Subject: Welding arm for our small-parts cells

We build MIG welding cells for makers of frames, brackets and vehicle parts. We need a floor-mounted six-axis welding robot arm, about 1,500 a year. It is a mid-priced product: cost matters, but a cell that stands still costs more.

It must reach 1,454 mm from the vertical axis to the wrist centre and carry 10 kg at the tool flange besides the torch. The base should sweep at least 300 degrees. We need 150 deg/s or more on the three main axes, and 600 deg/s on the last one, so that corners don't slow the weld. Repeatability should be ±0.1 mm. The arm may weigh 200 kg at most.

Our torch is an air-cooled 350 A type (35% duty) with a collision sensor and a plain 38 mm grip. Its cable must not hang beside the forearm, where it catches on the work. It should be no longer than 900 mm, because soft wire buckles in longer ones, and an operator must be able to change it without taking the arm apart.

Our floor plates have four M16 anchors on a 270 mm square. Our cabinet, which we supply, gives the servo drives 220 V and 3,000 W. The cells run at 0 to 45 °C with spatter and grinding dust, so IP54. We work two shifts in varied poses and expect 6,000 hours from the main gearing.

We understand that you have machining, sheet metal, welding and assembly in house, and buy from moulders, foundries, forges, extruders, gear cutters, heat treaters, platers and cable makers.

The designer's answer:

**What the arm has to hold**

The worst static case is the arm stretched level with 10 kg on the flange. The flange is then 614 + √(200² + 752²) = 1,392 mm from the shoulder axis J2, so the payload alone asks 10 × 9.81 × 1.392 = 137 N m. With the arm, feeder and torch I estimate 556 N m at J2 and 195 N m at the elbow axis J3, still to be tested. Moves may ask 918 N m of J2 for tenths of a second.

**Keeping cables out of the work**

1. *The torch cable runs along the forearm's roll axis.* Beside the forearm it would catch. So J4 uses a hollow strain-wave unit of 36 mm bore with an acetal liner of 31 mm bore, and the wrist is open to 44 mm. The cable's rear boot is 24 mm across, so the cable comes out from the front.

2. *The wire feeder rides on the elbow.* On the turret it would need a cable as long as the whole arm. Here the cable is 34 + 749 = 783 mm. A 4 mm acetal sheet insulates the feeder from its bracket.

3. *The supply rises through the middle of J1.* A motor on the axis would block it. The 1.5 kW motor therefore stands 99 mm aside, and a 28:104 gear pair drives a hollow cycloidal reducer. A loom of about 18 mm and a 21 mm welding lead lie side by side in a 44 mm liner. Loops inside the base take up the turning.

**Carrying the stretched arm**

4. *J2 has a size 40 cycloidal reducer and no balancer.* A balancer would add mass and two more joints. A size 80 reducer, 222 mm across instead of 190, would widen shoulder and arm hub. The 2 kW motor gives 6.4 × 121 × 0.8 = 620 N m without end, against 556. The brake holds 8 × 121 = 968 N m. The reducer is rated at 412 N m for 6,000 hours at 15 rpm, with a peak of 1,029. Holding above the rating stays open, though mixed moves average about 380 N m (estimate): 6,000 × (412/380)^(10/3) = 7,900 hours.

5. *J3 repeats this one size down.* It gives 2.4 × 121 × 0.8 = 232 N m against 195. The size 20 reducer is rated at 167 N m and peaks at 412.

6. *J1 carries no weight about its axis.* Its motor gives 4.8 × 120.9 × 0.8 = 464 N m; I estimate that moves ask 366.

7. *Friction carries the arm's joints.* Six M14 screws at 60 kN, with friction of 0.15 and radii that add up to 281 mm, hold 2.5 kN m at J2, against the peak of 1,029 N m. A dowel in a slot only clocks the hub; the pilot centres it.

**A wrist with a hole through it**

8. *The J5 and J6 motors sit crosswise in the forearm.* A 60 mm motor can't fit in the wrist head, where only 58 − 22 = 36 mm remains beside the bore. Belts run down both fork prongs.

9. *J5* has a flat strain-wave unit, 120:1 with its belt and rated at 24 N m. The payload asks 10 × 9.81 × 0.112 = 11 N m, and the 1.37 kg torch at about 0.27 m another 3.6.

10. *J6* goes by belt (4:1), bevel pair (1.5:1) and an offset pinion on a ring gear (5:1), so the centre stays open. The motor gives 0.64 × 30 × 0.8 = 15 N m. The torch hangs almost on this axis, so inertia and drag are the main load.

11. *J4* sees the J5 moment when the wrist is bent. I rate it at 43 N m; the 400 W motor has the rest in hand for the drag of the sealed unit.

**Speed at the motors**

12. 169 deg/s through 121:1 is 3,408 rpm, under the limit of 4,500. 743 deg/s at J6 is 3,715 rpm, under 6,000.

**Castings, and what they ask**

13. *Base in grey iron, turret in ductile iron, the links beyond it in A356-T6.* The iron stands where weight doesn't load J2. All are sand cast: the links are hollow and undercut, which steel dies can't draw but sand cores can form, and 1,500 a year suits patterns. They need draft, about 3 mm of stock on machined faces, and bosses wherever a seat is cut.

14. *The lower arm bows sideways,* away from the turret. The loom's conduit runs inside its hollow, and the welding lead is clamped along its outer side. Stretched out, J1 bends and twists it, so the web and rims are thickened inward above the J2 hub. Even so, the J1 reducer's peak of 1,225 N m would bring an estimated 50 MPa to the arm and 69 to one corner, where the alloy endures about 60. The buyer's cabinet must therefore hold J1 to 600 N m at the reducer's output, in braking too, which is yet to be agreed; moves ask 366.

**Current and heat**

15. J2 draws 12 A. With ordinary insulation, AWG12 among six loaded motor circuits at 45 °C carries about 21 × 0.57 × 0.87 = 10.4 A. So the cores have PTFE, which bears 200 °C. The socket contacts carry 16 A. Welding at 350 A and 35% duty is 207 A continuous, or 3.5 A/mm² in the torch cable's 60 mm².

**Making**

- Castings: sand cast, milled and bored; both hubs of the lower arm's inner side in one set-up.
- Plates, brackets, guard and scales: laser cut, folded or rolled where needed.
- Shafts, retaining ring and tool flange: turned, with the bearing seats ground; gears hobbed, case hardened and lapped.
- Bearing plate and torch mount: milled from 6061-T6.
- Bought: motors with brakes and battery-backed encoders, reducers, belts, bevel gears, bearings, seals, clamps, sockets, feeder and torch.

**Assembly and service**

1. Join cable tube, centre gear and J1 reducer; bolt them under the turret.
2. In a turn-over stand, bolt the reducer to the base from below; shut the hatch.
3. Add tube liner, diaphragm, J1 motor, J2 drive and lower arm.
4. Build the elbow with its J3 and J4 drives; bolt it to the arm, then the forearm to the roll shaft.
5. Set the bench-built wrist in the fork and push in the trunnion.
6. Fit the wrist motors; each belt goes on together with its driven pulley.
7. Fit the feeder, draw in the looms and the lead, close the clamps, grease, and close the covers.
8. Fit the torch, calibrate, then glue on the zero scales.

J1 to J3 have grease inlets and outlets on opposite sides of the reducer, so new grease passes through it.

**Check against the brief**

- Reach: 170 + 614 + 670 = 1,454 mm. Met.
- Payload 10 kg: the motors hold it at full stretch by calculation. To be tested, because the stress in the lower arm is an estimate. With J1 held to 600 N m, its worst corner sees about 14 + 55 × 600/1,225 = 41 MPa, even if a fifth of the 69 comes from weight, which the limit doesn't lower. The alloy endures about 60. A crack there could drop the arm, so the cabinet must be set to this limit before the arm first moves. An emergency stop closes the brake, which can still ask 8 × 120.9 / 0.8 = 1,209 N m and bring the corner to 68 MPa; that is rare, and the alloy yields only at about 165, but J2's braking adds to it: how many such stops the corner bears must be worked out before release, or the corner thickened.
- Mass: 178 kg of 200. Met.
- Sweep: 334 degrees against 300. Met.
- Speeds: 169 deg/s on J1 to J3, 743 on J6, against 150 and 600. Met.
- Repeatability: to be tested. J6 backlash of up to 0.09 mm at 35 mm radius moves the nozzle 0.14 mm in all, which leaves little for the other axes. Their share has to be worked out; J6's gear centres may need a closer tolerance.
- Gear life of 6,000 hours: to be tested; about 7,900 estimated in mixed work. Missed if the arm always works at full stretch and full load: 6,000 × (412/556)^(10/3) = 2,200 hours at 15 rpm. J3, steady at 195 N m, would last 3,600. Both averages must be worked out from real cycles; above 412 or 167 N m, a larger reducer is needed.
- Torch cable: 783 mm (869 with pin and swivel) of 900, along the roll axis and between the fork's prongs, changed from the front. Met.
- Torch grip and floor anchors: a 38 mm bore, and four M16 holes on a 270 mm square. Met.
- Welding current: conductors sized for 207 A; heating to be tested.
- 3,000 W: to be tested. The motors' ratings add up to 5.05 kW, so the cabinet must limit joint peaks. J2's 918 N m at full speed alone takes 918 × 2.95 / 0.8 = 3,390 W, so the buyer must be asked what peak is allowed.
- IP54 and 0 to 45 °C: to be tested. The turret's four open 8 mm drain holes need filter plugs, and the motors' maker must give their torque at 45 °C.
- Cost: not costed; quotes are still needed.

One more weak spot: the arm loom's sleeve flexes at J3 on a radius of about 32 mm, where 40 is usual, and the wrist loom on 25 instead of 33. Both need wider bends or cable rated for these, and a life test.

design.py (build123d, millimetres) builds the pieces and their assembly, and ends with product, the parts list, where each made piece names the folder of its shop programs. Part 1 of 5:

FILE: design.py
"""Six-axis arc-welding robot with a hollow wrist: 1454 reach, 10 kg payload.

Each link is drawn in its own frame: x forward, y to the robot's left, z up."""
import math
from collections import namedtuple
from functools import cache
from itertools import accumulate

from build123d import *


# A machined feature: the way its mouth looks, the mouth's level, its centres across that way, diameter (or corners), depth, and the hole that is there before.
Cut = namedtuple("Cut", "kind way at spots size depth cored", defaults=[0])
Servo = namedtuple("Servo", "frame length cap flange pilot pilot_h pcd screw shaft shaft_l")
Cycloid = namedtuple("Cycloid", "od flange body spigot nose output output_z bore pcd count hole")
Wave = namedtuple("Wave", "od flange body depth nose output output_z bore shaft hub hub_z pcd count hole")
Gear = namedtuple("Gear", "module teeth shift start end backlash")
Belt = namedtuple("Belt", "pitch small large teeth")
# Sheet metal: holes are (u, v, diameter) or corners. A flange folds down from an edge; it counts along the edge and down from the sheet's upper face, and hangs on its spans.
Sheet = namedtuple("Sheet", "t corners holes flanges", defaults=[()])
Flange = namedtuple("Flange", "origin along spans corners holes", defaults=[()])
MID = [(0, 0)]


def polar(r, angle, centre=(0, 0)):
    return centre[0] + r * math.cos(math.radians(angle)), centre[1] + r * math.sin(math.radians(angle))


def bolt_circle(d, count, start=0.0, centre=(0, 0)):
    return [polar(d / 2, start + 360 * k / count, centre) for k in range(count)]


def four(du, dv, centre=(0, 0)):
    return [(centre[0] + a * du / 2, centre[1] + b * dv / 2) for a, b in ((-1, -1), (1, -1), (1, 1), (-1, 1))]


def rect(u0, u1, v0, v1, r=0):
    return [(u0, v0, r), (u1, v0, r), (u1, v1, r), (u0, v1, r)]


def window(centre, du, dv, r):
    return [(*corner, r) for corner in four(du, dv, centre)]


def swung(spots, angle, centre=(0, 0)):
    return [polar(math.hypot(u, v), math.degrees(math.atan2(v, u)) + angle, centre) for u, v in spots]


def belt_centres(belt):
    """Distance between the pulleys at which the belt is taut."""
    free = belt.pitch * (belt.teeth - (belt.small + belt.large) / 2) / 4
    return free + math.sqrt(free ** 2 - ((belt.large - belt.small) * belt.pitch / math.pi) ** 2 / 8)


def pulley_r(pitch, teeth):
    return teeth * pitch / 2 / math.pi - BELT_FORM[pitch][0]


# ---- Axes and pose
SHOULDER = (170, 447)
ARM_L, ELBOW_RISE, FOREARM_L, FLANGE_X = 614, 200, 640, 112
ARM_LEAN, FOREARM_LIFT, WRIST_BEND = 11, 23.5, 90

# ---- Shop standards
STOCK, DRAFT, DEEP_DRAFT, LEAD_IN, EDGE_BREAK = 3, 1.5, 1.1, 0.5, 0.4
PLAY, SLIP, TIGHT = 0.04, 0.1, 0.02  # on the diameter: ground pilots, cut pilots, bearing seats
DOWEL_POSITION = 0.02  # the zone for each of a pair of dowel holes, which are reamed in one set-up
PITCH = {3: 0.5, 4: 0.7, 5: 0.8, 6: 1, 8: 1.25, 10: 1.5, 12: 1.75, 13.2: 1.337, 14: 2, 20: 1.5, 25: 1.5, 32: 1.5}  # 13.2 is the R1/4 pipe thread
CAP_HEAD = {3: (5.5, 2.5), 4: (7, 3), 5: (8.5, 4), 6: (10, 5), 8: (13, 6), 10: (16, 8), 14: (21, 12)}  # ISO 4762: head, key
RING_GAP = {1: 0.75, 1.5: 1.15, 2: 1.55, 3: 2.3, 3.1: 2.4}  # an O-ring's cord, and what it is squeezed to
BELT_W = 9
BELT_FORM = {3: (0.381, 1.2, 1.28, 0.91, 0.28), 5: (0.572, 1.7, 2.16, 1.56, 0.48)}  # HTD 3M and 5M: pitch line, back, groove depth, groove radius, tip radius
SCALE, TICKS, TICK, MARK = (50, 10, 0.8), {-20: 4, -10: 4, 0: 8, 10: 4, 20: 4}, (0.6, 0.3), (2, 3)  # zero scales: plate, place and length of each tick, its section; the drilled dot that is read against them

# ---- Motors, reducers and gearing: flanges and pilots are those of their frame sizes, and lengths are estimates
SERVO_130 = Servo(130, 145, 32, 14, 110, 5, 145, 8, 22, 57)
SERVO_130_LONG = SERVO_130._replace(length=153, cap=24)
SERVO_80 = Servo(80, 142, 20, 9, 70, 3, 90, 6, 19, 35)
SERVO_60 = Servo(60, 94, 18, 8, 50, 3, 70, 4, 11, 30)
SERVO_60_LONG = SERVO_60._replace(length=119, shaft=14)
RV_50C = Cycloid(222, 24, 182, 21, 41, 160, 45, 57, 204, 8, 11)
RV_40E = Cycloid(190, 20, 160, 20, 41, 135, 45, 36, 175, 16, 9)
RV_20E = Cycloid(145, 18, 122, 20, 41, 105, 45, 30, 133, 16, 6.6)
WAVE_20 = Wave(95, 8, 74, 19, 8, 64, 12, 14, 22, 34, 26.5, 84, 12, 3.5)
J1_PINION, J1_WHEEL = Gear(1.5, 28, 0, 194, 210, 0.06), Gear(1.5, 104, 0, 195, 209, 0.06)
J6_PINION, J6_WHEEL = Gear(1, 14, 0.5, 65.5, 75.5, 0.03), Gear(1, 70, -0.5, 66, 75, 0.03)
BEVEL_MODULE, BEVEL_TEETH, BEVEL_FACE, BEVEL_BACKLASH = 1.25, (20, 30), 7, 0.01
J4_BELT, J5_BELT, J6_BELT = Belt(5, 20, 40, 80), Belt(3, 32, 48, 198), Belt(3, 20, 80, 267)
J1_RATIO, RV_RATIO, J4_RATIO, J5_RATIO = 32.54, 121, 50, 80
J1_MOTOR = (0, J1_PINION.module * (J1_PINION.teeth + J1_WHEEL.teeth) / 2)
MOTOR_BEARINGS = (12, 166, 169)  # the way from J4, J5 and J6 to their motors
J4_MOTOR = polar(belt_centres(J4_BELT), MOTOR_BEARINGS[0], (0, ELBOW_RISE))
WRIST = (FOREARM_L, 0)
J5_MOTOR, J6_MOTOR = polar(belt_centres(J5_BELT), MOTOR_BEARINGS[1], WRIST), polar(belt_centres(J6_BELT), MOTOR_BEARINGS[2], WRIST)
TRANSFER = (J6_PINION.module * (J6_PINION.teeth + J6_WHEEL.teeth) / 2, 0)

# ---- The hollow strain wave unit of J4, size 32
WAVE_OD = 147  # flange diameter
WAVE_FT = 11  # flange thickness
WAVE_PCD = 132  # flange bolt circle
WAVE_N = 12  # flange screws
WAVE_HOLE = 5.5  # flange screw holes
WAVE_BODY = 115  # body diameter below and above the flange, h7 below
WAVE_DEPTH = 32.5  # body below the seat
WAVE_OUTZ = 25  # output face above the seat
WAVE_L = 65.5  # length of the hollow shaft, which is the length over all
WAVE_BORE = 36  # free bore for cables
WAVE_SHAFT = 44  # shaft diameter at the output
WAVE_OUTD = 97  # output face diameter
WAVE_OPCD = 72  # output bolt circle
WAVE_ON = 12  # output threads
WAVE_OM = 5  # output thread
WAVE_IND = 54  # input end diameter, h7
WAVE_IPCD = 45  # input bolt circle
WAVE_IM = 4  # input threads, six, for a pulley or rotor

# ---- The needle bearing HK1212 beside the pinion of J6
NEEDLE_BEARING_BORE = 12  # shaft diameter, inside the needles
NEEDLE_BEARING_OD = 18  # outside diameter, once pressed in
NEEDLE_BEARING_SEAT = 17.97  # its bore, H6: this is the 18 R6 that a drawn cup takes in light metal
NEEDLE_BEARING_L = 12  # width
NEEDLE_BEARING_NEEDLE = 2  # needle diameter
NEEDLE_BEARING_N = 17  # needles
NEEDLE_BEARING_WALL = 1.0  # cup wall

# ---- Saddle clamps, each a cradle and a strap: bore, which is a little under its bundle, screw spacing, width
LOOM_CLAMP, LEAD_CLAMP, CONDUIT_CLAMP, CRADLE_T, CLAMP_FOOT = (17, 31, 16), (20, 35, 16), (26, 46, 16), 3, 8
J1_CLAMPS, LEAD_D, CONDUIT_D, CABLE_GRIP = (LOOM_CLAMP, LEAD_CLAMP), 21, 27, (9, 14, 8)  # the wrist loom's grips: bore, hole, length

# ---- Base
FOOT_HALF, FOOT_T, DRUM_R, DRUM_TOP, DECK = 159, 23, 157, 163, (102, 123)
BOX_REAR, BOX_FRONT, BOX_TOP, NECK_HALF, BASE_WALL = -288, -219, 142, 93, 9
REAR_WALL = 16  # it holds the blind threads for the connector plate
ZERO_LUG = (176, 20, 143)  # front, half width and underside of the lug for the zero mark of J1
BASE_LUG = (116, 13)  # inner radius and half width of the J1 stop
BASE_CLAMPS, BASE_CLAMP_Z = [(-172, -26), (-172, 40)], 34  # on a bracket that comes out with the connector plate
BASE_CLAMP_SCREWS = [(x, y + s * span / 2) for (x, y), (_, span, _) in zip(BASE_CLAMPS, J1_CLAMPS) for s in (-1, 1)]
J1_INLET, J1_INLET_Y, J1_INLET_Z = polar(63, 100), 155.5, 109  # new grease enters under the reducer and rises through it to the turret's outlet
BASE = dict(
    sole=Cut("face", "-Z", 0, MID, rect(-300, 168, -168, 168), STOCK),
    rear=Cut("edge", "-Z", BOX_TOP + 2, MID, rect(BOX_REAR - 80, BOX_REAR, -205, 205), BOX_TOP + 2),
    anchors=Cut("drill", "-Z", 0, four(270, 270), 18, FOOT_T),  # M16 anchor bolts
    dowels=Cut("ream", "-Z", 0, [(-175, -135), (-175, 135)], 12, 14),  # 12 H7
    hatch=Cut("sink", "-Z", 0, MID, 256, 6, 215),
    hatch_screws=Cut("tap", "-Z", 6, bolt_circle(238, 6, 30), 4, 7),
    bolt_seats=Cut("sink", "-Z", DECK[0], bolt_circle(126, 9), 18, 1),
    pilot=Cut("seat", "+Z", DECK[1], MID, RV_50C.output, 3, 85),
    bolts=Cut("drill", "+Z", DECK[1] - 3, bolt_circle(126, 9), 11, 18),
    inlet_ring=Cut("sink", "+Z", DECK[1] - 3, [J1_INLET], 14, RING_GAP[2]),
    inlet=Cut("sink", "+Z", DECK[1] - 3, [J1_INLET], 8, 15),
    fill=Cut("tap", "+Y", J1_INLET_Y, [(J1_INLET[0], J1_INLET_Z)], 13.2, 14),  # R1/4 grease inlet of J1
    fill_way=Cut("drill", "+Y", J1_INLET_Y, [(J1_INLET[0], J1_INLET_Z)], 7, 94),
    plate_screws=Cut("tap", "-X", BOX_REAR, [(y, z) for y in (-138, 0, 138) for z in (16, 128)], 5, 10),
    mark=Cut("drill", "+X", ZERO_LUG[0], [(0, DRUM_TOP - 7)], *MARK),
    earth=Cut("tap", "+Z", FOOT_T, [(-196, 118)], 8, 14))  # for the cell's earth lead
CONNECTOR_PLATE, REAR_T, EARTH_AT = rect(-150, 150, 7, 137, 6), 4, (46, 62)
POWER_SOCKET, SIGNAL_SOCKET, WELD_SOCKET, GAS_SOCKET, FEED_SOCKET = (18, 72), (-46, 72), (68, 42), (68, 78), (68, 104)
BATTERY_AT, SOCKET_SCREWS, BATTERY_SCREWS = (108, 72), four(32, 83), [(0, -37), (0, 37)]  # size 10B bulkhead housings, upright
CONTACT_MODULE = (34.2, 14.6)  # Han-Modular, three in the power socket's hinged frame
POWER_MODULES = {"large motors": (-1, 16, 4), "small motors": (0, 10, 2.5), "brakes": (1, 10, 2.5)}  # types EE, DD and DDD: place in the frame, amps and largest wire of a contact
TANG, LUG_T = (16, 10, 24), 3  # a terminal of the welding circuit: width, thickness, length; the palm of its cable lug
SOCKET_TERMINAL = Cut("tap", "-Y", -TANG[1] / 2, [(0, -30)], 8, TANG[1])
BOARD_AT, BOARD_SIZE, BOARD_HOLES, STANDOFF_H = (-97, 72), (62, 84), four(52, 74), 10
ENCODER_CORES = [("+5V", "red"), ("GND", "black"), ("SD{}_P", "blue"), ("SD{}_N", "violet"), ("BAT", "brown"), ("GND", "white"), ("SHIELD", "grey")]
TUBE_PILOT, TUBE_TRACK = (RV_50C.bore - PLAY) / 2, 27.5
CABLE_TUBE = [(24, 116, 1.5), (39, 116), (39, 120), (TUBE_PILOT, 120, 0), (TUBE_PILOT, 129, 0.3), (TUBE_TRACK, 129, 0), (TUBE_TRACK, 234, 1), (24, 234, 1.5)]
TUBE_GROOVE = (RV_50C.bore / 2 - RING_GAP[2], 124, 127)  # radius and ends
TUBE_SCREWS = Cut("drill", "-Z", 116, bolt_circle(68, 4, 45), 4.5, 4)
TUBE_LINER = [(22, 112, 1), (24 - SLIP, 112, 0.3), (24 - SLIP, 234, 0), (27, 234, 0.3), (27, 235.5, 0.3), (22, 235.5, 1.5)]  # it hangs on its collar, under the diaphragm
LOOM_BRACKET_T, LOOM_TONGUE, LOOM_BRACKET_SCREWS = 6, (-26, -2), [(-14, 56), (-14, 88)]  # the tongue stands between the two heavy-duty sockets

# ---- Turret
TURRET_Z, TURRET_WALL, BOSS_R, BOSS_Y, J1_MOTOR_Z = 165, 8, 100, (-47, 10), 252
TURRET_ROWS = {  # level: the skin from the tail round the right to the crease, and on round the front and the left
    165: [(-178, 0), (-126, -126), (0, -178), (80, -159), (135, -116), (158, -82), (170, -53), (178, 0), (168, 58), (132, 119), (70, 164), (0, 178), (-126, 126)],
    215: [(-212, 0), (-148, -138), (0, -174), (80, -153), (133, -108), (161, -74), (186, -53), (193, 0), (180, 60), (140, 121), (75, 170), (0, 186), (-140, 130)],
    268: [(-212, 0), (-148, -138), (0, -159), (76, -133), (128, -91), (169, -62), (211, -53), (217, 0), (200, 61), (153, 121), (80, 173), (0, 188), (-140, 130)],
    321: [(-212, 0), (-148, -125), (0, -130), (71, -103), (124, -71), (177, -56), (236, -53), (241, 0), (221, 62), (169, 122), (86, 174), (0, 188), (-140, 130)],
    374: [(-212, 0), (-148, -100), (0, -88), (65, -68), (122, -57), (185, -54), (257, -53), (263, 0), (246, 62), (190, 124), (92, 175), (0, 188), (-140, 130)],
    427: [(-212, 0), (-148, -80), (0, -64), (62, -57), (121, -54), (190, -53), (264, -53), (270, 0), (256, 62), (200, 125), (96, 176), (0, 188), (-140, 130)]}
CREASE = 6
TAIL_R, TAIL_FRONT, TAIL_Y, TAIL_Z = 255, -85, (-182, 130), (196, 290)
SIDE_BOX = [(-178, 189, 22), (42, 189, 22), (42, 240, 45), (-2, TAIL_Z[1], 45), (-178, TAIL_Z[1], 4)]
TURRET_GLAND, LEAD_GLAND, SPARE_HOLE, PLATE_T, J2_PORT_Y = (6, -152), (-148, 262), (-32, 262), 3, -17
TURRET_CLAMPS, TURRET_CLAMP_Z = [(-118, -29), (-118, 17)], 256
STOP_D, STOP_H, STOP_PIN_D, STOP_SOCKET, J1_STOP_R, J2_STOP_R, J3_STOP_R = 26, 20, 20, 30, 128, 116, 90
STOP_PIN = [(0, -STOP_SOCKET, 0), ((STOP_PIN_D + PLAY) / 2, -STOP_SOCKET, 1), ((STOP_PIN_D + PLAY) / 2, STOP_H, 1), (0, STOP_H, 0)]  # of J1 and J3, in a urethane sleeve
STOP_PIN_TAP = Cut("tap", "+Z", STOP_H, MID, 6, 10)  # to draw it after a crash
J2_STOPS, J2_LUG, J2_ARM_LUG, BUFFER, BUFFER_Y = (-58, 233), (26, 30), 120, (25, 12), -67.5  # the buffers of J2 stand on the flanks of two lugs, and are struck end on
BUFFER_TAP = Cut("tap", "+Z", 0, MID, 8, 15)
J1_OUTLET, MOUTH_Z, MOUTH, MOUTH_CABLES = (20, -66), 236, rect(-46, 46, -39, 34, 16), [(0, -12.5, 19), (0, 10.5, LEAD_D)]
LIFTING_EYES, SHOULDER_EYE, SHOULDER_EYE_Z, EYE_COLLAR = [(-60, -140), (-114, 156)], (130, -8), 542, 30  # seats for three eye bolts DIN 580 M12, whose rings turn clear all round
J2_ZERO = 5.5  # its scale stands so many degrees under the level
HOLDER_Y, HOLDER_TOP, BRACKET_T = 60, 545, 6
BEND = 2 * BRACKET_T
TURRET = dict(
    sole=Cut("face", "-Z", TURRET_Z, MID, 380, STOCK, 170),
    pilot=Cut("seat", "-Z", TURRET_Z, MID, RV_50C.body, 22, 170),
    bearing=Cut("seat", "-Z", 213, MID, 90 + TIGHT, 8.5, 56),  # the outer ring floats
    relief=Cut("sink", "-Z", 221.5, MID, 83, 1.5, 56),
    seal=Cut("seat", "-Z", 223, MID, 72, 8, 56),
    case_bolts=Cut("tap", "-Z", TURRET_Z, bolt_circle(RV_50C.pcd, RV_50C.count, 22.5), 10, 20),
    j1_stop=Cut("seat", "-Z", TURRET_Z, [(-J1_STOP_R, 0)], STOP_PIN_D, STOP_SOCKET),
    weeps=Cut("drill", "-Z", TURRET_Z, bolt_circle(324, 4, 45), 8, 12),  # they drain the bowl outside the base's drum
    mouth=Cut("face", "+Z", MOUTH_Z, MID, rect(-56, 56, -44, 35, 10), STOCK),
    mouth_screws=Cut("tap", "+Z", MOUTH_Z, four(76, 40), 4, 8),
    eye_seats=Cut("sink", "+Z", TAIL_Z[1] + 2, LIFTING_EYES, EYE_COLLAR + 2, 3),
    eyes=Cut("tap", "+Z", TAIL_Z[1] - 1, LIFTING_EYES, 12, 22),
    shoulder_eye_seat=Cut("sink", "+Z", SHOULDER_EYE_Z + STOCK, [SHOULDER_EYE], EYE_COLLAR + 2, STOCK),
    shoulder_eye=Cut("tap", "+Z", SHOULDER_EYE_Z, [SHOULDER_EYE], 12, 22),
    mark=Cut("drill", "+X", SHOULDER[0] + BOSS_R, [(BOSS_Y[0] + 4, polar(BOSS_R, -J2_ZERO, SHOULDER)[1])], *MARK),
    j1_pad=Cut("face", "+Z", J1_MOTOR_Z, [J1_MOTOR], rect(-69, 69, -69, 69, 24), STOCK),
    j1_pilot=Cut("seat", "+Z", J1_MOTOR_Z, [J1_MOTOR], SERVO_130.pilot, SERVO_130.pilot_h + RING_GAP[3.1]),
    pinion_room=Cut("sink", "+Z", J1_MOTOR_Z - 7, [J1_MOTOR], 52, 62),
    j1_screws=Cut("tap", "+Z", J1_MOTOR_Z, bolt_circle(SERVO_130.pcd, 4, 45, J1_MOTOR), 8, 14),
    lid_seat=Cut("face", "+Z", TAIL_Z[1], MID, rect(-270, TAIL_FRONT + 6, -200, 190), STOCK + 1),
    lid_screws=Cut("tap", "+Z", TAIL_Z[1], [*(polar(TAIL_R - 10, a) for a in (151, 176, 205, 223)), (-95, -168), (-95, -40), (-95, 120)], 5, 14),
    holder_screws=Cut("tap", "+Z", TAIL_Z[1], [(-150, HOLDER_Y + 30), (-118, HOLDER_Y + 30)], 6, 15),
    clamp_pad=Cut("face", "+Z", TURRET_CLAMP_Z, MID, rect(-132, -106, -58, 46, 12), STOCK),
    clamp_screws=Cut("tap", "+Z", TURRET_CLAMP_Z, [(x, y + s * span / 2) for (x, y), (_, span, _) in zip(TURRET_CLAMPS, J1_CLAMPS) for s in (-1, 1)], 5, 10),
    gland_seat=Cut("sink", "+Z", TAIL_Z[1] + 20, [TURRET_GLAND], 52, 54),  # room for a socket spanner of 36
    gland=Cut("tap", "+Z", TAIL_Z[1] - 34, [TURRET_GLAND], 32, 16),
    grease=Cut("sink", "+Z", SHOULDER[1] + BOSS_R, [(SHOULDER[0], J2_PORT_Y)], 18, 2),
    fill=Cut("tap", "+Z", SHOULDER[1] + BOSS_R - 2, [(SHOULDER[0], J2_PORT_Y)], 13.2, 12),  # R1/4 grease plug
    fill_way=Cut("drill", "+Z", SHOULDER[1] + BOSS_R - 14, [(SHOULDER[0], J2_PORT_Y)], 8, 22),
    j2_face=Cut("face", "-Y", BOSS_Y[0], [SHOULDER], 2 * BOSS_R + 4, 15, 138),
    j2_pilot=Cut("seat", "-Y", BOSS_Y[0], [SHOULDER], RV_40E.body, 21, 135),
    j2_bolts=Cut("tap", "-Y", BOSS_Y[0], bolt_circle(RV_40E.pcd, RV_40E.count, 0, SHOULDER), 8, 18),
    side=Cut("face", "-Y", TAIL_Y[0], MID, rect(-190, 54, 178, 302), STOCK),
    side_screws=Cut("tap", "-Y", TAIL_Y[0], [(-22, 281), (32, 216), (-44, 198), (-147, 198), (-169, 236), (-115, 281)], 5, 9),
    j2_pad=Cut("face", "+Y", BOSS_Y[1], [SHOULDER], rect(-67, 67, -67, 67, 25), STOCK, 58),
    j2_motor_pilot=Cut("seat", "+Y", BOSS_Y[1], [SHOULDER], SERVO_130.pilot, SERVO_130.pilot_h + RING_GAP[3.1], 56),
    j2_screws=Cut("tap", "+Y", BOSS_Y[1], bolt_circle(SERVO_130.pcd, 4, 45, SHOULDER), 8, 14),
    j1_grease=Cut("sink", "+Z", 237, [J1_OUTLET], 18, 2),
    j1_drain=Cut("tap", "+Z", 235, [J1_OUTLET], 13.2, 26))  # R1/4 grease outlet of J1
CENTRE_SEAT = 35 + TIGHT / 2
CENTRE_GEAR = [(31, 195), (79.5, 195), (79.5, 209), (37.5, 209, 1), (37.5, 211, 0), (CENTRE_SEAT, 211, 0), (CENTRE_SEAT, 221), (31, 221)]
CENTRE_GEAR_CUTS = dict(heads=Cut("sink", "+Z", 209, bolt_circle(88, 6), 10, 6), screws=Cut("drill", "+Z", 203, bolt_circle(88, 6), 5.5, 8))
PINION, PINION_KEY = [(11, 194), (22.5, 194), (22.5, 210), (18, 210, 1), (18, 244), (11, 244)], (6, 13.8)
LID_T, HOSE_AT = 2, (-203, HOLDER_Y + 38)
HOLDER_FOOT, HOLDER_HEAD = TAIL_Z[1] + LID_T + BEND, HOLDER_TOP - BEND
HOLDER = Sheet(BRACKET_T, [(-164, HOLDER_FOOT), (-104, HOLDER_FOOT), (-104, 338, 30), (-175, 470, 30), (-175, HOLDER_HEAD), (-231, HOLDER_HEAD), (-231, 462, 30), (-164, 330, 30)], [],
               [Flange((0, HOLDER_FOOT), 0, [(-164, -104)], [(-164, BEND), (-104, BEND), (-104, 50, 6), (-164, 50, 6)], [(x, y - HOLDER_Y, 6.6) for x, y in TURRET["holder_screws"].spots]),
                Flange((HOSE_AT[0], HOLDER_HEAD), 180, [(-28, 28)], [(-28, BEND), (28, BEND), (28, 60, 10), (-28, 60, 10)], [(0, HOSE_AT[1] - HOLDER_Y, 25.5)])])

# ---- Lower arm: origin on J2, z toward J3
ARM_WALL, ARM_SPAN, ARM_PARTING, ARM_SWELL, ARM_HAUNCH = 8, 105, -235, 2.7, 6
ARM_SIDE = [(0, 0, 97), (563, 250, -500), (663, 470, -600), (0, ARM_L, 73), (-663, 470, -600), (-563, 250, -500)]
ARM_ROWS = [  # level; inner face, its crown and its wall; outer face, its crown and its wall
    (-110, -79, 3, 14, -121, 4, 14), (-45, -79, 3, 14, -121, 4, 14), (20, -79, 3, 18, -124, 5, 14), (85, -96, 8, 20, -148, 13, 14), (150, -120, 15, 18, -183, 24, 14),
    (215, -142, 21, 12, -210, 30, 10), (280, -152, 22, 8, -222, 31, 8), (345, -153, 22, 8, -225, 31, 8), (410, -147, 22, 8, -220, 31, 10), (475, -135, 20, 10, -205, 28, 12),
    (540, -118, 10, 12, -180, 18, 12), (605, -110, 4, 12, -157, 8, 12), (670, -110, 4, 12, -152, 6, 12), (735, -110, 4, 12, -152, 6, 12)]
ARM_HOLLOW = [(80, 20), (57, 84, 150), (48, 150, 150), (52, 260, 300), (52, 400, 300), (46, 470, 200), (49, 550, 200), (56, ARM_L)]  # the rims are thickest at the two open scoops, where J1 bends the arm sideways
SCOOPS = [[(-92, 52), (-68, 100), (-40, 146), (0, 166), (40, 146), (68, 100), (92, 52)], [(72, 570), (52, 510), (33, 463), (0, 443), (-33, 463), (-52, 510), (-72, 570)]]
ARM_FACES, ARM_FLOORS = (-77, -108), (-116, -145)
J2_BOLTS = swung([(u, v) for u in (-41, 41) for v in (-28, 0, 28)], 23)
J3_BOLTS = [(u, v) for u in (-30, 30) for v in (-21, 0, 21)]
DOWEL_BEARINGS, ARM_DOWELS = (-67, 90), ((10, 24), (8, 20))  # ISO 2338 m6, pressed half way into the reducers' carriers
J2_DOWEL, J3_DOWEL = [polar(51, DOWEL_BEARINGS[0])], [polar(35, DOWEL_BEARINGS[1], (0, ARM_L))]
# The pilot centres each hub; the dowel only clocks it, in a slot that points at the pilot
DOWEL_SLOTS = [[(*corner, (d + PLAY) / 2) for corner in swung(four(d + 2, d + PLAY), angle)] for (d, _), angle in zip(ARM_DOWELS, DOWEL_BEARINGS)]
J2_OUTLET, J2_OUTLET_Z = (0, -104), (-98, -12)  # old grease leaves beyond the reducer, under the lower hub: the way's mouth and inner end
J3_OUTLET, J3_OUTLET_Z = (-10, -135.5), ARM_L + 74  # old grease leaves beyond the reducer, through the upper hub
LEAD_PADS, CONDUIT_PADS = [(8, -215, 196), (8, -227, 396)], [(0, -152, 130), (0, -168, 480)]
ARM = dict(
    j2_face=Cut("face", "+Y", ARM_FACES[0], MID, 196, STOCK, 130),
    j2_room=Cut("sink", "+Y", ARM_FACES[0], MID, RV_40E.body + 4, 12, 140),
    j2_pilot=Cut("seat", "+Y", ARM_FACES[0] - 12, MID, RV_40E.output, 3),
    j2_dowel=Cut("drill", "+Y", ARM_FACES[0] - 15, J2_DOWEL, 9.8, 24 + STOCK),
    j2_slot=Cut("slot", "+Y", ARM_FACES[0] - 15, J2_DOWEL, DOWEL_SLOTS[0], 13),
    j2_ring=Cut("sink", "+Y", ARM_FACES[0] - 15, MID, 45, RING_GAP[3.1]),
    j2_outlet=Cut("sink", "+Y", ARM_FACES[0] - 15, [(J2_OUTLET[0], J2_OUTLET_Z[1])], 9, 17),
    j2_drain=Cut("tap", "-Z", J2_OUTLET_Z[0], [J2_OUTLET], 13.2, 14),  # R1/4 grease outlet of J2
    j2_drain_way=Cut("drill", "-Z", J2_OUTLET_Z[0], [J2_OUTLET], 8, J2_OUTLET_Z[1] - J2_OUTLET_Z[0]),
    j3_face=Cut("face", "+Y", ARM_FACES[1], [(0, ARM_L)], 148, STOCK, 95),
    j3_room=Cut("sink", "+Y", ARM_FACES[1], [(0, ARM_L)], RV_20E.body + 4, 16, 100),
    j3_pilot=Cut("seat", "+Y", ARM_FACES[1] - 16, [(0, ARM_L)], RV_20E.output, 3),
    j3_dowel=Cut("drill", "+Y", ARM_FACES[1] - 19, J3_DOWEL, 7.8, 18 + STOCK),
    j3_slot=Cut("slot", "+Y", ARM_FACES[1] - 19, J3_DOWEL, DOWEL_SLOTS[1], 11),
    j3_ring=Cut("sink", "+Y", ARM_FACES[1] - 19, [(0, ARM_L)], 40, RING_GAP[3.1]),
    outlet=Cut("drill", "+Y", ARM_FACES[1] - 19, [(J3_OUTLET[0], ARM_L)], 7, 12),
    drain=Cut("tap", "+Z", J3_OUTLET_Z, [J3_OUTLET], 13.2, 14),  # R1/4 grease outlet of J3
    drain_way=Cut("drill", "+Z", J3_OUTLET_Z, [J3_OUTLET], 6, J3_OUTLET_Z - ARM_L),
    j2_floor=Cut("face", "-Y", ARM_FLOORS[0], MID, 170, STOCK),
    j2_bolts=Cut("drill", "-Y", ARM_FLOORS[0], J2_BOLTS, 15, 24),
    j3_floor=Cut("face", "-Y", ARM_FLOORS[1], [(0, ARM_L)], 122, STOCK),
    j3_bolts=Cut("drill", "-Y", ARM_FLOORS[1], [(u, v + ARM_L) for u, v in J3_BOLTS], 11, 18),
    **{f"pad_{z}": Cut("face", "-Y", y, [(x, z)], rect(-span / 2 - 12, span / 2 + 12, -13, 13, 10), STOCK) for pads, (_, span, _) in ((LEAD_PADS, LEAD_CLAMP), (CONDUIT_PADS, CONDUIT_CLAMP)) for x, y, z in pads},
    **{f"clamp_{z}": Cut("tap", "-Y", y, [(x - span / 2, z), (x + span / 2, z)], 5, 10) for pads, (_, span, _) in ((LEAD_PADS, LEAD_CLAMP), (CONDUIT_PADS, CONDUIT_CLAMP)) for x, y, z in pads})

# ---- Elbow: origin on J3
ROLL = (0, ELBOW_RISE)
ELBOW_FACE, NECK_Y, J3_MOTOR_Y, BARREL_REAR, SEAM_X, SEAM_R, COVER_Y, WAVE_SEAT, EAR_X, FEEDER_PAD = -82, (-52, 20), -30, 100, 258, 75, -112, 151, 110, 84
NECK = [(38, -78, 14), (240, 118, 20), (240, 190, 14), (BARREL_REAR + 3, 190, 14), (BARREL_REAR + 3, FEEDER_PAD, 45), (-80, FEEDER_PAD, 30), (-80, -78, 55)]
SPOUT = (74, -158, 110)
PEAR = [  # the cable chamber, from the spout upward: level, rear, front, inner, outer, fullness, widest line
    (0, -30, 30, 128, 188, 2.1, 158), (22, -31, 34, 120, 188, 2.2, 152), (52, -34, 74, 60, 187, 2.8, 118), (90, -39, 101, 30, 185, 3.2, 104),
    (130, -42, 106, 30, 182, 3.2, 104), (165, -34, 98, 30, 173, 3.1, 104), (188, 0, 82, 36, 156, 2.8, 104), (198, 26, 62, 60, 130, 2.4, 104)]
PEAR_SCREWS, PEAR_GRIP = [(223, 222), (216, 186), (151, 131), (116, 246)], 26  # the first three lie in open scallops
BELT_CASE, BELT_HOOD, HOOD_X = [(*ROLL, 86), (*J4_MOTOR, 52)], [(*ROLL, 50), (*J4_MOTOR, 38)], 68
BELT_COVER_SCREWS = [*(polar(80, a, ROLL) for a in (75, 135, 225, 285)), polar(44, 0, J4_MOTOR)]
ELBOW_FILL, ELBOW_GLAND, GRIP_AT, GRIP_Y = (14, -42), (198, 133), (188, ELBOW_RISE + 43), -74
J3_STOPS = [polar(J3_STOP_R, a) for a in (10, 100)]  # each stands 2 degrees beyond its end of the range of J3
TOP_PAD = (206, -52, 279)  # for the user's own equipment
J4_PLATE_SCREWS, WRIST_PLATE_SCREWS, MOTOR_PLATE_T = four(44, 76), four(78, 50), 4
ELBOW = dict(
    j3_face=Cut("face", "-Y", ELBOW_FACE, MID, 220, STOCK, 100),
    j3_pilot=Cut("seat", "-Y", ELBOW_FACE, MID, RV_20E.body, 21, 104),
    j3_bolts=Cut("tap", "-Y", ELBOW_FACE, bolt_circle(RV_20E.pcd, RV_20E.count), 6, 14),
    stops=Cut("seat", "-Y", ELBOW_FACE, J3_STOPS, STOP_PIN_D, STOP_SOCKET),
    cover_seat=Cut("face", "-Y", COVER_Y, MID, rect(84, 244, 106, 286, 12), STOCK),
    cover_screws=Cut("tap", "-Y", COVER_Y, PEAR_SCREWS, 5, 12),
    grip=Cut("drill", "-Y", GRIP_Y, [GRIP_AT], CABLE_GRIP[1], 28),
    motor_pad=Cut("face", "+Y", J3_MOTOR_Y, MID, 116, STOCK, 36),
    motor_pilot=Cut("seat", "+Y", J3_MOTOR_Y, MID, SERVO_80.pilot, SERVO_80.pilot_h + RING_GAP[3.1], 36),
    motor_screws=Cut("tap", "+Y", J3_MOTOR_Y, bolt_circle(SERVO_80.pcd, 4, 45), 6, 13),
    gland_seat=Cut("face", "+Y", 56, [ELBOW_GLAND], 30, 14),
    gland=Cut("tap", "+Y", 56, [ELBOW_GLAND], 20, 12),
    gland_way=Cut("drill", "+Y", 44, [ELBOW_GLAND], 16, 50),
    rear=Cut("face", "-X", BARREL_REAR, MID, rect(-126, 188, 110, 298, 12), STOCK + 1),
    wave_room=Cut("sink", "-X", BARREL_REAR, [ROLL], WAVE_OD + 1, WAVE_SEAT - BARREL_REAR, 105),
    wave_pilot=Cut("seat", "-X", WAVE_SEAT, [ROLL], WAVE_BODY, 20, 105),
    wave_screws=Cut("tap", "-X", WAVE_SEAT, bolt_circle(WAVE_PCD, WAVE_N, 0, ROLL), 5, 11),
    belt_cover_screws=Cut("tap", "-X", BARREL_REAR, BELT_COVER_SCREWS, 4, 12),
    pulley_way=Cut("sink", "-X", BARREL_REAR, [J4_MOTOR], 56, 14),  # the motor plate closes it
    screw_tips=Cut("drill", "-X", BARREL_REAR, bolt_circle(SERVO_60.pcd, 4, 45, J4_MOTOR), 7, 14),
    nose=Cut("face", "+X", SEAM_X - 1, [ROLL], 160, STOCK, 110),
    nose_seam=Cut("seam", "+X", SEAM_X - 6, [ROLL], 2 * SEAM_R - 3, 1.3),
    bearing=Cut("seat", "+X", SEAM_X - 1, [ROLL], 125 - TIGHT, 26, 114),
    ear=Cut("face", "+Y", 86.5, MID, rect(EAR_X, EAR_X + 20, 136, 310), 94),
    plate_screws=Cut("tap", "-X", BARREL_REAR, [(J4_MOTOR[0] + u, J4_MOTOR[1] + v) for u, v in J4_PLATE_SCREWS], 4, 12),
    grease=Cut("sink", "-Z", -80, [ELBOW_FILL], 18, 8),
    fill=Cut("tap", "-Z", -72, [ELBOW_FILL], 13.2, 12),  # R1/4 grease inlet of J3
    fill_way=Cut("drill", "-Z", -60, [ELBOW_FILL], 6, 50),
    mark=Cut("drill", "+X", 68, [(ELBOW_FACE + 4, -32)], *MARK),
    top_screws=Cut("tap", "+Z", TOP_PAD[2], [(TOP_PAD[0], TOP_PAD[1] + v) for v in (-9, 9)], 5, 8),
    feeder_pad=Cut("face", "+Z", FEEDER_PAD, MID, rect(-66, 34, -43.5, 30, 10), STOCK),
    feeder_screws=Cut("tap", "+Z", FEEDER_PAD, [(-38, -12), (8, -12)], 8, 21))
ROLL_SEAT = 50 + TIGHT / 2
LINER_BORE, LINER_R, LINER_SEAT, LINER_JOINT = 15.5, 17, 18, 182  # radii; where its two lengths meet
ROLL_SHAFT = [(LINER_R + SLIP, 167), (22.6, 167, 0), (22.6, 164.2, 0.2), (24.5 - PLAY / 2, 164.2, 0.2), (24.5 - PLAY / 2, 165, 0), (44.5, 165), (44.5, 225, 0), (52, 225), (52, 231),
              (ROLL_SEAT, 231, 0), (ROLL_SEAT, 262), (LINER_SEAT, 262), (LINER_SEAT, 170, 0), (LINER_R + SLIP, 170, 0.3)]
ROLL_NECK, LOOM_EXIT = (25, 176, 225), (12, 34)  # the wrist loom lies coiled round the neck (radius and ends), and leaves by a slot
ROLL_SCREWS = bolt_circle(WAVE_OPCD, WAVE_ON)
ROLL_SHAFT_CUTS = dict(output=Cut("drill", "-Z", 165, ROLL_SCREWS, 5.5, 5.5),
                       forearm=Cut("tap", "+Z", 262, [polar(45, a + b) for a in (0, 180) for b in (-45, -17, 17, 45)], 5, 12),
                       access=Cut("sink", "+Z", 262, ROLL_SCREWS, 10, 38), heads=Cut("sink", "+Z", ROLL_NECK[1], ROLL_SCREWS, 10, 5.5),
                       slot=Cut("face", "+Z", ROLL_NECK[2] - 1, [(0, LOOM_EXIT[1])], rect(-25, 25, -8, 8, 6), 38))
LINER = [(LINER_BORE, 64, 0.8), (LINER_R, 64, 0.5), (LINER_R, 170, 0), (LINER_SEAT + 0.03, 170, 0.3), (LINER_SEAT + 0.03, LINER_JOINT, 0.3), (LINER_BORE, LINER_JOINT)]  # the torch cable runs in it alone
LINER_NOSE = [(LINER_BORE, LINER_JOINT + 0.2), (LINER_SEAT - SLIP, LINER_JOINT + 0.2), (LINER_SEAT - SLIP, 249, 0), (LINER_SEAT + 0.03, 250, 0), (LINER_SEAT + 0.03, 262, 0.3), (LINER_R, 262, 0),
              (LINER_R, 292, 0.3), (LINER_BORE, 292, 1)]  # it carries the cable past the guard's rear flange
BELT_LINE, BELT_FACE, PULLEY_FLANGE_T, FLANGE_SEAT, FLANGE_LIP = 26, BELT_W + 1.2, 1, 1.6, 0.5  # from a motor's face; between flanges; each flange's seat, whose edge is rolled over it
CLAMP_HUB, CLAMP_SCREW_AT, CLAMP_GRIP = (9, 6, 15.5), (4, 11), 4.5  # a motor pulley's hub: wall, and the ends of its slit; its screw, from the shaft and from the motor's face
J4_RIM, J5_RIM, J6_RIM = (pulley_r(belt.pitch, belt.large) + SLIP for belt in (J4_BELT, J5_BELT, J6_BELT))  # just outside the teeth of the stock bar
J4_PILOT, J5_PILOT = (WAVE_IND + PLAY) / 2, (WAVE_20.hub + PLAY) / 2
J5_FLANGE, J6_FLANGE = (40, 51, PULLEY_FLANGE_T), (70, 82, PULLEY_FLANGE_T)  # bore, outside, sheet
J5_FACE, J6_FACE = ([middle - BELT_FACE / 2, middle + BELT_FACE / 2] for middle in (BELT_LINE - 17.5, BELT_LINE + 58))


def flanged_rim(rim, flange, face):
    """The outside of a pulley: a flange's seat, the teeth, and the other seat."""
    r = flange[0] / 2
    return [(r, face[0] - FLANGE_SEAT, 0), (r, face[0], 0), (rim, face[0], 0.2), (rim, face[1], 0.2), (r, face[1], 0), (r, face[1] + FLANGE_SEAT, 0)]


J4_PULLEY = [(WAVE_BORE / 2, 0), (J4_PILOT, 0, 0), (J4_PILOT, -2), (J4_RIM, -2, 0.3), (J4_RIM, 19, 0.3), (27, 19), (27, 12, 0), (WAVE_BORE / 2, 12)]  # its screws' heads lie sunk
J5_PULLEY = [(WAVE_20.bore / 2, 0), (J5_PILOT, 0, 0), (J5_PILOT, -2), (19, -2, 0.3), (19, J5_FACE[0] - FLANGE_SEAT, 0), *flanged_rim(J5_RIM, J5_FLANGE, J5_FACE),
             (17.5, J5_FACE[1] + FLANGE_SEAT, 0.3), (17.5, 12, 0), (WAVE_20.bore / 2, 12)]
J6_PULLEY = [(5, 89, 0.3), (30, 89), (30, J6_FACE[0] - FLANGE_SEAT), *flanged_rim(J6_RIM, J6_FLANGE, J6_FACE), (33, J6_FACE[1] + FLANGE_SEAT, 0),
             (33, 93), (11, 93), (11, 97), (5, 97, 0.3)]  # a cup, so that the belt pulls over the outer bearing
J4_PULLEY_SCREWS, J5_PULLEY_SCREWS = Cut("drill", "-Z", 0, bolt_circle(WAVE_IPCD, 6), 4.5, 12), Cut("drill", "-Z", 0, bolt_circle(27.5, 4), 3.4, 12)
FEEDER_SHELF, FEEDER_SCREWS = ELBOW_RISE - 46, four(76, 28, (-146, 0))
FEEDER_WEB, INSULATOR_T = -43, 4
FEEDER_BRACKET = Sheet(BRACKET_T, [(-204, FEEDER_PAD + BEND, 16), (24, FEEDER_PAD + BEND), (24, 112, 6), (-50, FEEDER_SHELF - BEND, 20), (-204, FEEDER_SHELF - BEND)],
                       [[(-192, 107, 3), (-130, 107, 3), (-192, 126, 3)]],
                       [Flange((0, FEEDER_PAD + BEND), 0, [(-54, 24)], [(-54, BEND), (24, BEND), (24, 58, 6), (-54, 58, 6)], [(x, y - FEEDER_WEB, 9) for x, y in ELBOW["feeder_screws"].spots]),
                        Flange((0, FEEDER_SHELF - BEND), 180, [(88, 204)], [(88, BEND), (204, BEND), (204, 76, 8), (88, 76, 8)], [(-x, y - FEEDER_WEB, 7) for x, y in FEEDER_SCREWS])])
LEAD_BRACKET_SCREWS, LEAD_BRACKET_T, LEAD_SHELF, ELBOW_CLAMP = Cut("tap", "+Z", 0, [(-56, 120), (-28, 120)], 6, BRACKET_T), 4, 156, (24, -108)  # the welding lead's last clamp
LEAD_BEND, LEAD_REACH = LEAD_SHELF - 2 * LEAD_BRACKET_T, FEEDER_WEB - ELBOW_CLAMP[1]

LEAD_BRACKET = Sheet(LEAD_BRACKET_T, [(-66, -LEAD_BEND), (-12, -LEAD_BEND), (-12, -110, 5), (-66, -110, 5)], [(x, -z, 6.6) for x, z in LEAD_BRACKET_SCREWS.spots],
                     [Flange((0, -LEAD_BEND), 0, [(-66, -12)], [(-66, 2 * LEAD_BRACKET_T), (-12, 2 * LEAD_BRACKET_T), (-12, 20, 10), (ELBOW_CLAMP[0] + 26, LEAD_REACH - 11, 5),
                                                                (ELBOW_CLAMP[0] + 26, LEAD_REACH + 10, 5), (-8, LEAD_REACH + 10, 10), (-66, 26, 10)])])
LEAD_BRACKET_TAPS = Cut("tap", "-Y", -LEAD_SHELF, [(ELBOW_CLAMP[0] + s * LEAD_CLAMP[1] / 2, -LEAD_REACH) for s in (-1, 1)], 5, LEAD_BRACKET_T)

# ---- Forearm: origin where J4 crosses above J3
FORK_SIDE = [(292, 82, 32), (384, -192, 300), (*WRIST, 58), (356, -374, -386), (352, -72, -84), (280, 8, 20)][::-1]
FORK_HALF, COVER_WALL, COVER_GRIP, TUNNEL_HALF, MOTOR_WALL, GAP_HALF, ROOT_X, GUARD_Z = 80, 3.5, 6, 49, 58, 61, 272, 20
CHIN = [(SEAM_X + 1, -80), (279, -80), (318, -48, 90), (356, 2, 70), (420, 20), (420, 40), (SEAM_X + 1, 40)]
TIP_SCREW = (691, -11)
FORK_SCREWS = [(300, 107), (404, 101), (510, 79), (611, 57), TIP_SCREW, (371, 18), (286, -4)]
RIGHT_COVER = (16, (*FORK_SCREWS, (583, -35), (476, -1)))  # depth and screws
LEFT_COVER = (26, (*FORK_SCREWS, (622, -47), (545, -26)))  # its lower screws keep clear of the long belt's span
RIM_BOSSES = [(FORK_SCREWS[-2], (-1, 1)), (FORK_SCREWS[-1], (-1, 1)), (RIGHT_COVER[1][-1], (-1,))]  # these screws' bosses stand out under the rim
GUARD_SCREWS, GUARD_PAD, LEDGE = four(122, 82, (429, 0)), (7, 35), (GUARD_Z + 2, GUARD_Z + 6)  # the guard seats on four pads (half length, inner edge), and presses its gasket against a ledge
HATCHWAY = [(290, 41, 8), (352, 41, 5), (352, 29, 5), (380, 29, 5), (380, 41, 5), (462, 41, 8)]
MOTOR_HATCH = [(x, -y, r) for x, y, r in HATCHWAY] + HATCHWAY[::-1]  # in the ledge, for plugging in the wrist motors
FOREARM = dict(
    root=Cut("face", "-X", SEAM_X + 1, MID, rect(-90, 90, -80, 120), STOCK),
    pilot=Cut("seat", "-X", SEAM_X + 1, MID, 100, 3, 40),
    bolts=Cut("drill", "-X", SEAM_X + 4, ROLL_SHAFT_CUTS["forearm"].spots, 5.5, 10),
    liner=Cut("sink", "-X", SEAM_X + 4, MID, 2 * LINER_R + 0.5, 11, 28),
    grip_seat=Cut("sink", "-X", SEAM_X + 4, [LOOM_EXIT], 19, 2),
    grip=Cut("drill", "-X", SEAM_X + 6, [LOOM_EXIT], *CABLE_GRIP[1:]),
    wave_room=Cut("sink", "-Y", -FORK_HALF, [WRIST], WAVE_20.od + 1, 31, 66),
    wave_pilot=Cut("seat", "-Y", -49, [WRIST], WAVE_20.body, 9, 66),
    wave_screws=Cut("tap", "-Y", -49, bolt_circle(WAVE_20.pcd, WAVE_20.count, 0, WRIST), 3, 8),
    bearing=Cut("seat", "+Y", 75, [WRIST], 65 + TIGHT, 10, 55),  # right through: the outer ring floats, as the J5 unit holds the wrist along its axis
    mark=Cut("drill", "-Z", -SEAM_R, [(SEAM_X + 6, 0)], *MARK),
    guard_screws=Cut("tap", "-Z", GUARD_Z, GUARD_SCREWS, 4, 9),
    tip_hole=Cut("drill", "+Y", FORK_HALF - 8, [TIP_SCREW], 3.3, 6),
    **{name + way: cut for way, s, motor, cover in (("-Y", -1, J5_MOTOR, RIGHT_COVER), ("+Y", 1, J6_MOTOR, LEFT_COVER)) for name, cut in dict(
        rim=Cut("face", way, s * FORK_HALF, MID, rect(250, 708, -68, 124), STOCK),
        cover_screws=Cut("tap", way, s * FORK_HALF, cover[1], 4, 8),
        motor_pad=Cut("face", way, s * MOTOR_WALL, [motor], rect(-53, 53, -32, 32, 8), 2),
        plate_screws=Cut("tap", way, s * MOTOR_WALL, [(motor[0] + u, motor[1] + v) for u, v in WRIST_PLATE_SCREWS], 4, 11)).items()})

GUARD_X, GUARD_HALF, GUARD_NOTCH, GUARD_T = (285, 498), 45.5, LINER_R + 2, 1.5
GUARD_BEND = 2 * GUARD_T
GUARD_HEEL, GUARD_END = GUARD_X[0] + GUARD_BEND, GUARD_HALF - GUARD_T  # where the side flanges begin; half width of the rear flange
GUARD_SIDE = [(GUARD_HEEL, GUARD_BEND), (GUARD_X[1], GUARD_BEND), (GUARD_X[1], 34, 4), (420, 16, 150), (352, 18, 30), (330, 35, 10), (GUARD_HEEL, 35, 2)]
GUARD_EDGE = [(GUARD_X[0], GUARD_END), (GUARD_HEEL, GUARD_END), (GUARD_HEEL, GUARD_HALF), (GUARD_X[1], GUARD_HALF)]
GUARD = Sheet(GUARD_T, [(x, -y) for x, y in GUARD_EDGE] + GUARD_EDGE[::-1], [],
              [Flange((0, -GUARD_HALF), 0, [(GUARD_HEEL, GUARD_X[1])], GUARD_SIDE),
               Flange((0, GUARD_HALF), 180, [(-GUARD_X[1], -GUARD_HEEL)], [(-s, *rest) for s, *rest in GUARD_SIDE]),
               Flange((GUARD_X[0], 0), 270, [(-GUARD_END, -GUARD_NOTCH), (GUARD_NOTCH, GUARD_END)],
                      [(-GUARD_END, GUARD_BEND), (-GUARD_NOTCH, GUARD_BEND), (-GUARD_NOTCH, GUARD_Z + GUARD_NOTCH, 18), (GUARD_NOTCH, GUARD_Z + GUARD_NOTCH, 18), (GUARD_NOTCH, GUARD_BEND),
                       (GUARD_END, GUARD_BEND), (GUARD_END, 76, 42), (-GUARD_END, 76, 42)])])
GUARD_HOLES = Cut("drill", "+Z", 0, GUARD_SCREWS, 4.5, GUARD_T)  # close to the bends, so drilled after folding
GASKET_SIDE = [(GUARD_X[0], GUARD_HALF), *[(GUARD_SCREWS[0][0] + s * GUARD_PAD[0], y) for s, y in ((-1, GUARD_HALF), (-1, GUARD_PAD[1]), (1, GUARD_PAD[1]), (1, GUARD_HALF))], (482, GUARD_HALF)]
GUARD_GASKET = Sheet(3, [(x, -y) for x, y in GASKET_SIDE] + GASKET_SIDE[::-1], [MOTOR_HATCH])  # closed-cell foam, drawn free; it is squeezed to 2

# ---- Wrist: origin on the wrist centre, x along J6
HEAD_X, HEAD_HALF, CHEEK_Y, CHEEK_R, TRUNNION_Y, BEVEL_CASE_R = (61, 88), 58, (-39, -27), 52, 65, 24
J5_OUTPUT_SCREWS = [polar(28.5, a) for a in (75, 90, 165, 180, 195, 270, 285)]  # a straight driver reaches each through the left prong, past the bevel case
HEAD_SCREWS, HEAD_DOWELS, J6_PORT, BEVEL_PORT = four(96, 96), [(-34, -52), (34, 52)], [(69, -27)], [(-11, TRANSFER[0])]
TRUNNION_SCREWS = [polar(20, a + b) for a in (90, 270) for b in (-25, 25)]
B_6814, B_6820, B_6810, B_6000, B_CROSSED = (70, 90, 10), (100, 125, 13), (50, 65, 7), (10, 26, 8), (60, 90, 13)  # bearings: bore, outside, width
HUB_SEAT, SHAFT_SEAT, JOURNAL, SHAFT_HOUSING, TRUNNION_SEAT = 5 - TIGHT / 5, 5 + TIGHT / 4, NEEDLE_BEARING_BORE / 2, 13 + TIGHT / 4, 25 + TIGHT / 2  # radii for hubs and for bearings 6000, HK1212 and 6810
INPUT_BEARINGS, TRANSFER_BEARINGS, SHIM, END_WASHER = (63.5, 80.5), (21.5, 52.5), (10, 16, 0.5), (4.3, 13, 1.5)
PINION_HUB, PULLEY_HUB, WHEEL_HUB, DRAW = (55, 63), (89, 97), (10, 21), 0.3  # each shaft ends short of its hub, so that the end screw clamps hub, shim and inner ring against a shoulder
HUB_KEY, HUB_KEYWAY = (3, 3.2, 6.2), (3, 6.4)  # DIN 6885, 3 x 3
CIRCLIP, WAVE_WASHER = (27.2, 1.2, 2.8, 4.7), (21.4, 25.6, 0.3, 1.4)  # DIN 472 26 x 1.2: groove, thickness, back, lugs; bore, outside, sheet, fitted height
WRIST_HOUSING = dict(
    front=Cut("face", "+X", HEAD_X[1], MID, rect(-66, 66, -66, 66), STOCK),
    plate_ring=Cut("sink", "+X", HEAD_X[1], MID, 108, RING_GAP[1.5], 90),
    gear_room=Cut("seat", "+X", HEAD_X[1] - RING_GAP[1.5], MID, 104, 23 - RING_GAP[1.5], 48),
    seal=Cut("seat", "+X", 65, MID, 58, 6, 48),
    dowels=Cut("ream", "+X", HEAD_X[1], HEAD_DOWELS, 4, 6),
    needles=Cut("plain ream", "+X", 65, [TRANSFER], NEEDLE_BEARING_SEAT, 14),  # in one set-up with the dowels, which fix the centres of pinion and ring gear
    screws=Cut("tap", "+X", HEAD_X[1], HEAD_SCREWS, 5, 12),
    bevel_room=Cut("seat", "-X", -BEVEL_CASE_R, [TRANSFER], 40, BEVEL_CASE_R + 17),
    bearing=Cut("seat", "-X", 17, [TRANSFER], 2 * SHAFT_HOUSING, TRANSFER_BEARINGS[0] + B_6000[2] - 17),
    circlip=Cut("groove", "-X", TRANSFER_BEARINGS[0] - 1.3, [TRANSFER], CIRCLIP[0], 1.3),
    transfer=Cut("sink", "-X", TRANSFER_BEARINGS[0] + B_6000[2], [TRANSFER], 22, 22),
    cheek=Cut("face", "-Y", CHEEK_Y[0], MID, rect(-60, HEAD_X[0] - 1, -60, 60), STOCK),
    pilot=Cut("seat", "-Y", CHEEK_Y[0], MID, WAVE_20.output, 2),
    output=Cut("drill", "-Y", CHEEK_Y[0] + 2, J5_OUTPUT_SCREWS, 4.5, 10),
    trunnion_pad=Cut("face", "+Y", TRUNNION_Y, MID, 64, STOCK + 1),
    trunnion_ring=Cut("sink", "+Y", TRUNNION_Y, MID, 33, RING_GAP[1]),
    trunnion=Cut("seat", "+Y", TRUNNION_Y - RING_GAP[1], MID, 30, 12 - RING_GAP[1]),
    trunnion_screws=Cut("tap", "+Y", TRUNNION_Y, TRUNNION_SCREWS, 3, 7),
    mark=Cut("drill", "+Z", CHEEK_R - 1, [(13, CHEEK_Y[0] + 3)], *MARK),
    **{name + way: cut for way, s in (("+Z", 1), ("-Z", -1)) for name, cut in dict(  # an inlet and an outlet for each gear room
        grease_seat=Cut("sink", way, s * (HEAD_HALF + 1), J6_PORT, 10, 5),
        grease=Cut("tap", way, s * (HEAD_HALF - 4), J6_PORT, 5, 13),
        bevel_grease_seat=Cut("sink", way, s * (BEVEL_CASE_R + 6), BEVEL_PORT, 16, 2.5),
        bevel_grease=Cut("tap", way, s * (BEVEL_CASE_R + 3.5), BEVEL_PORT, 5, 9.5)).items()})
LAND = (INPUT_BEARINGS[0] + B_6000[2], INPUT_BEARINGS[1] - WAVE_WASHER[3])  # between the input shaft's bearings; it holds the seal
TRUNNION = [(SHAFT_HOUSING, 62.5), (15 - PLAY / 2, 62.5, 0.3), (15 - PLAY / 2, TRUNNION_Y, 0), (TRUNNION_SEAT, TRUNNION_Y), (TRUNNION_SEAT, 75, 0), (27, 75, 0.3), (27, 76.5, 0.3), (16, 76.5), (16, 88),
            (SHAFT_HOUSING, 88), (SHAFT_HOUSING, LAND[1], 0), (11, LAND[1], 0.3), (11, LAND[0], 0.3), (SHAFT_HOUSING, LAND[0], 0)]
TRUNNION_CUTS = dict(heads=Cut("sink", "+Z", 76.5, TRUNNION_SCREWS, 6, 5.5), screws=Cut("drill", "+Z", 71, TRUNNION_SCREWS, 3.4, 6))
INPUT_ENDS, TRANSFER_END, TRANSFER_SHOULDER = (PINION_HUB[0] + DRAW, PULLEY_HUB[1] - DRAW), WHEEL_HUB[0] + DRAW, TRANSFER_BEARINGS[0] + B_6000[2]
INPUT_SHAFT = [(0, INPUT_ENDS[0], 0), (HUB_SEAT, INPUT_ENDS[0], 0.3), (HUB_SEAT, INPUT_BEARINGS[0], 0), (SHAFT_SEAT, INPUT_BEARINGS[0], 0), (SHAFT_SEAT, LAND[0], 0), (JOURNAL, LAND[0], 0.2),
               (JOURNAL, INPUT_BEARINGS[1], 0.3), (SHAFT_SEAT, INPUT_BEARINGS[1], 0), (SHAFT_SEAT, PULLEY_HUB[0] - SHIM[2], 0), (HUB_SEAT, PULLEY_HUB[0] - SHIM[2], 0),
               (HUB_SEAT, INPUT_ENDS[1], 0.3), (0, INPUT_ENDS[1], 0)]
TRANSFER_SHAFT = [(0, TRANSFER_END, 0), (HUB_SEAT, TRANSFER_END, 0.3), (HUB_SEAT, TRANSFER_BEARINGS[0], 0), (SHAFT_SEAT, TRANSFER_BEARINGS[0], 0), (SHAFT_SEAT, TRANSFER_SHOULDER, 0), (JOURNAL, TRANSFER_SHOULDER, 0.2),
                  (JOURNAL, J6_PINION.start, 0), (8.5, J6_PINION.start, 0.3), (8.5, J6_PINION.end, 0.3), (0, J6_PINION.end, 0)]
INPUT_SHAFT_CUTS = dict(bevel=Cut("tap", "-Z", INPUT_ENDS[0], MID, 4, 10), pulley=Cut("tap", "+Z", INPUT_ENDS[1], MID, 4, 10),
                        bevel_keyway=Cut("face", "+X", HUB_KEY[1], MID, rect(-1.5, 1.5, PINION_HUB[0] - 2, PINION_HUB[1], 1.5), 2),
                        pulley_keyway=Cut("face", "+X", HUB_KEY[1], MID, rect(-1.5, 1.5, PULLEY_HUB[0], PULLEY_HUB[1] + 2, 1.5), 2))
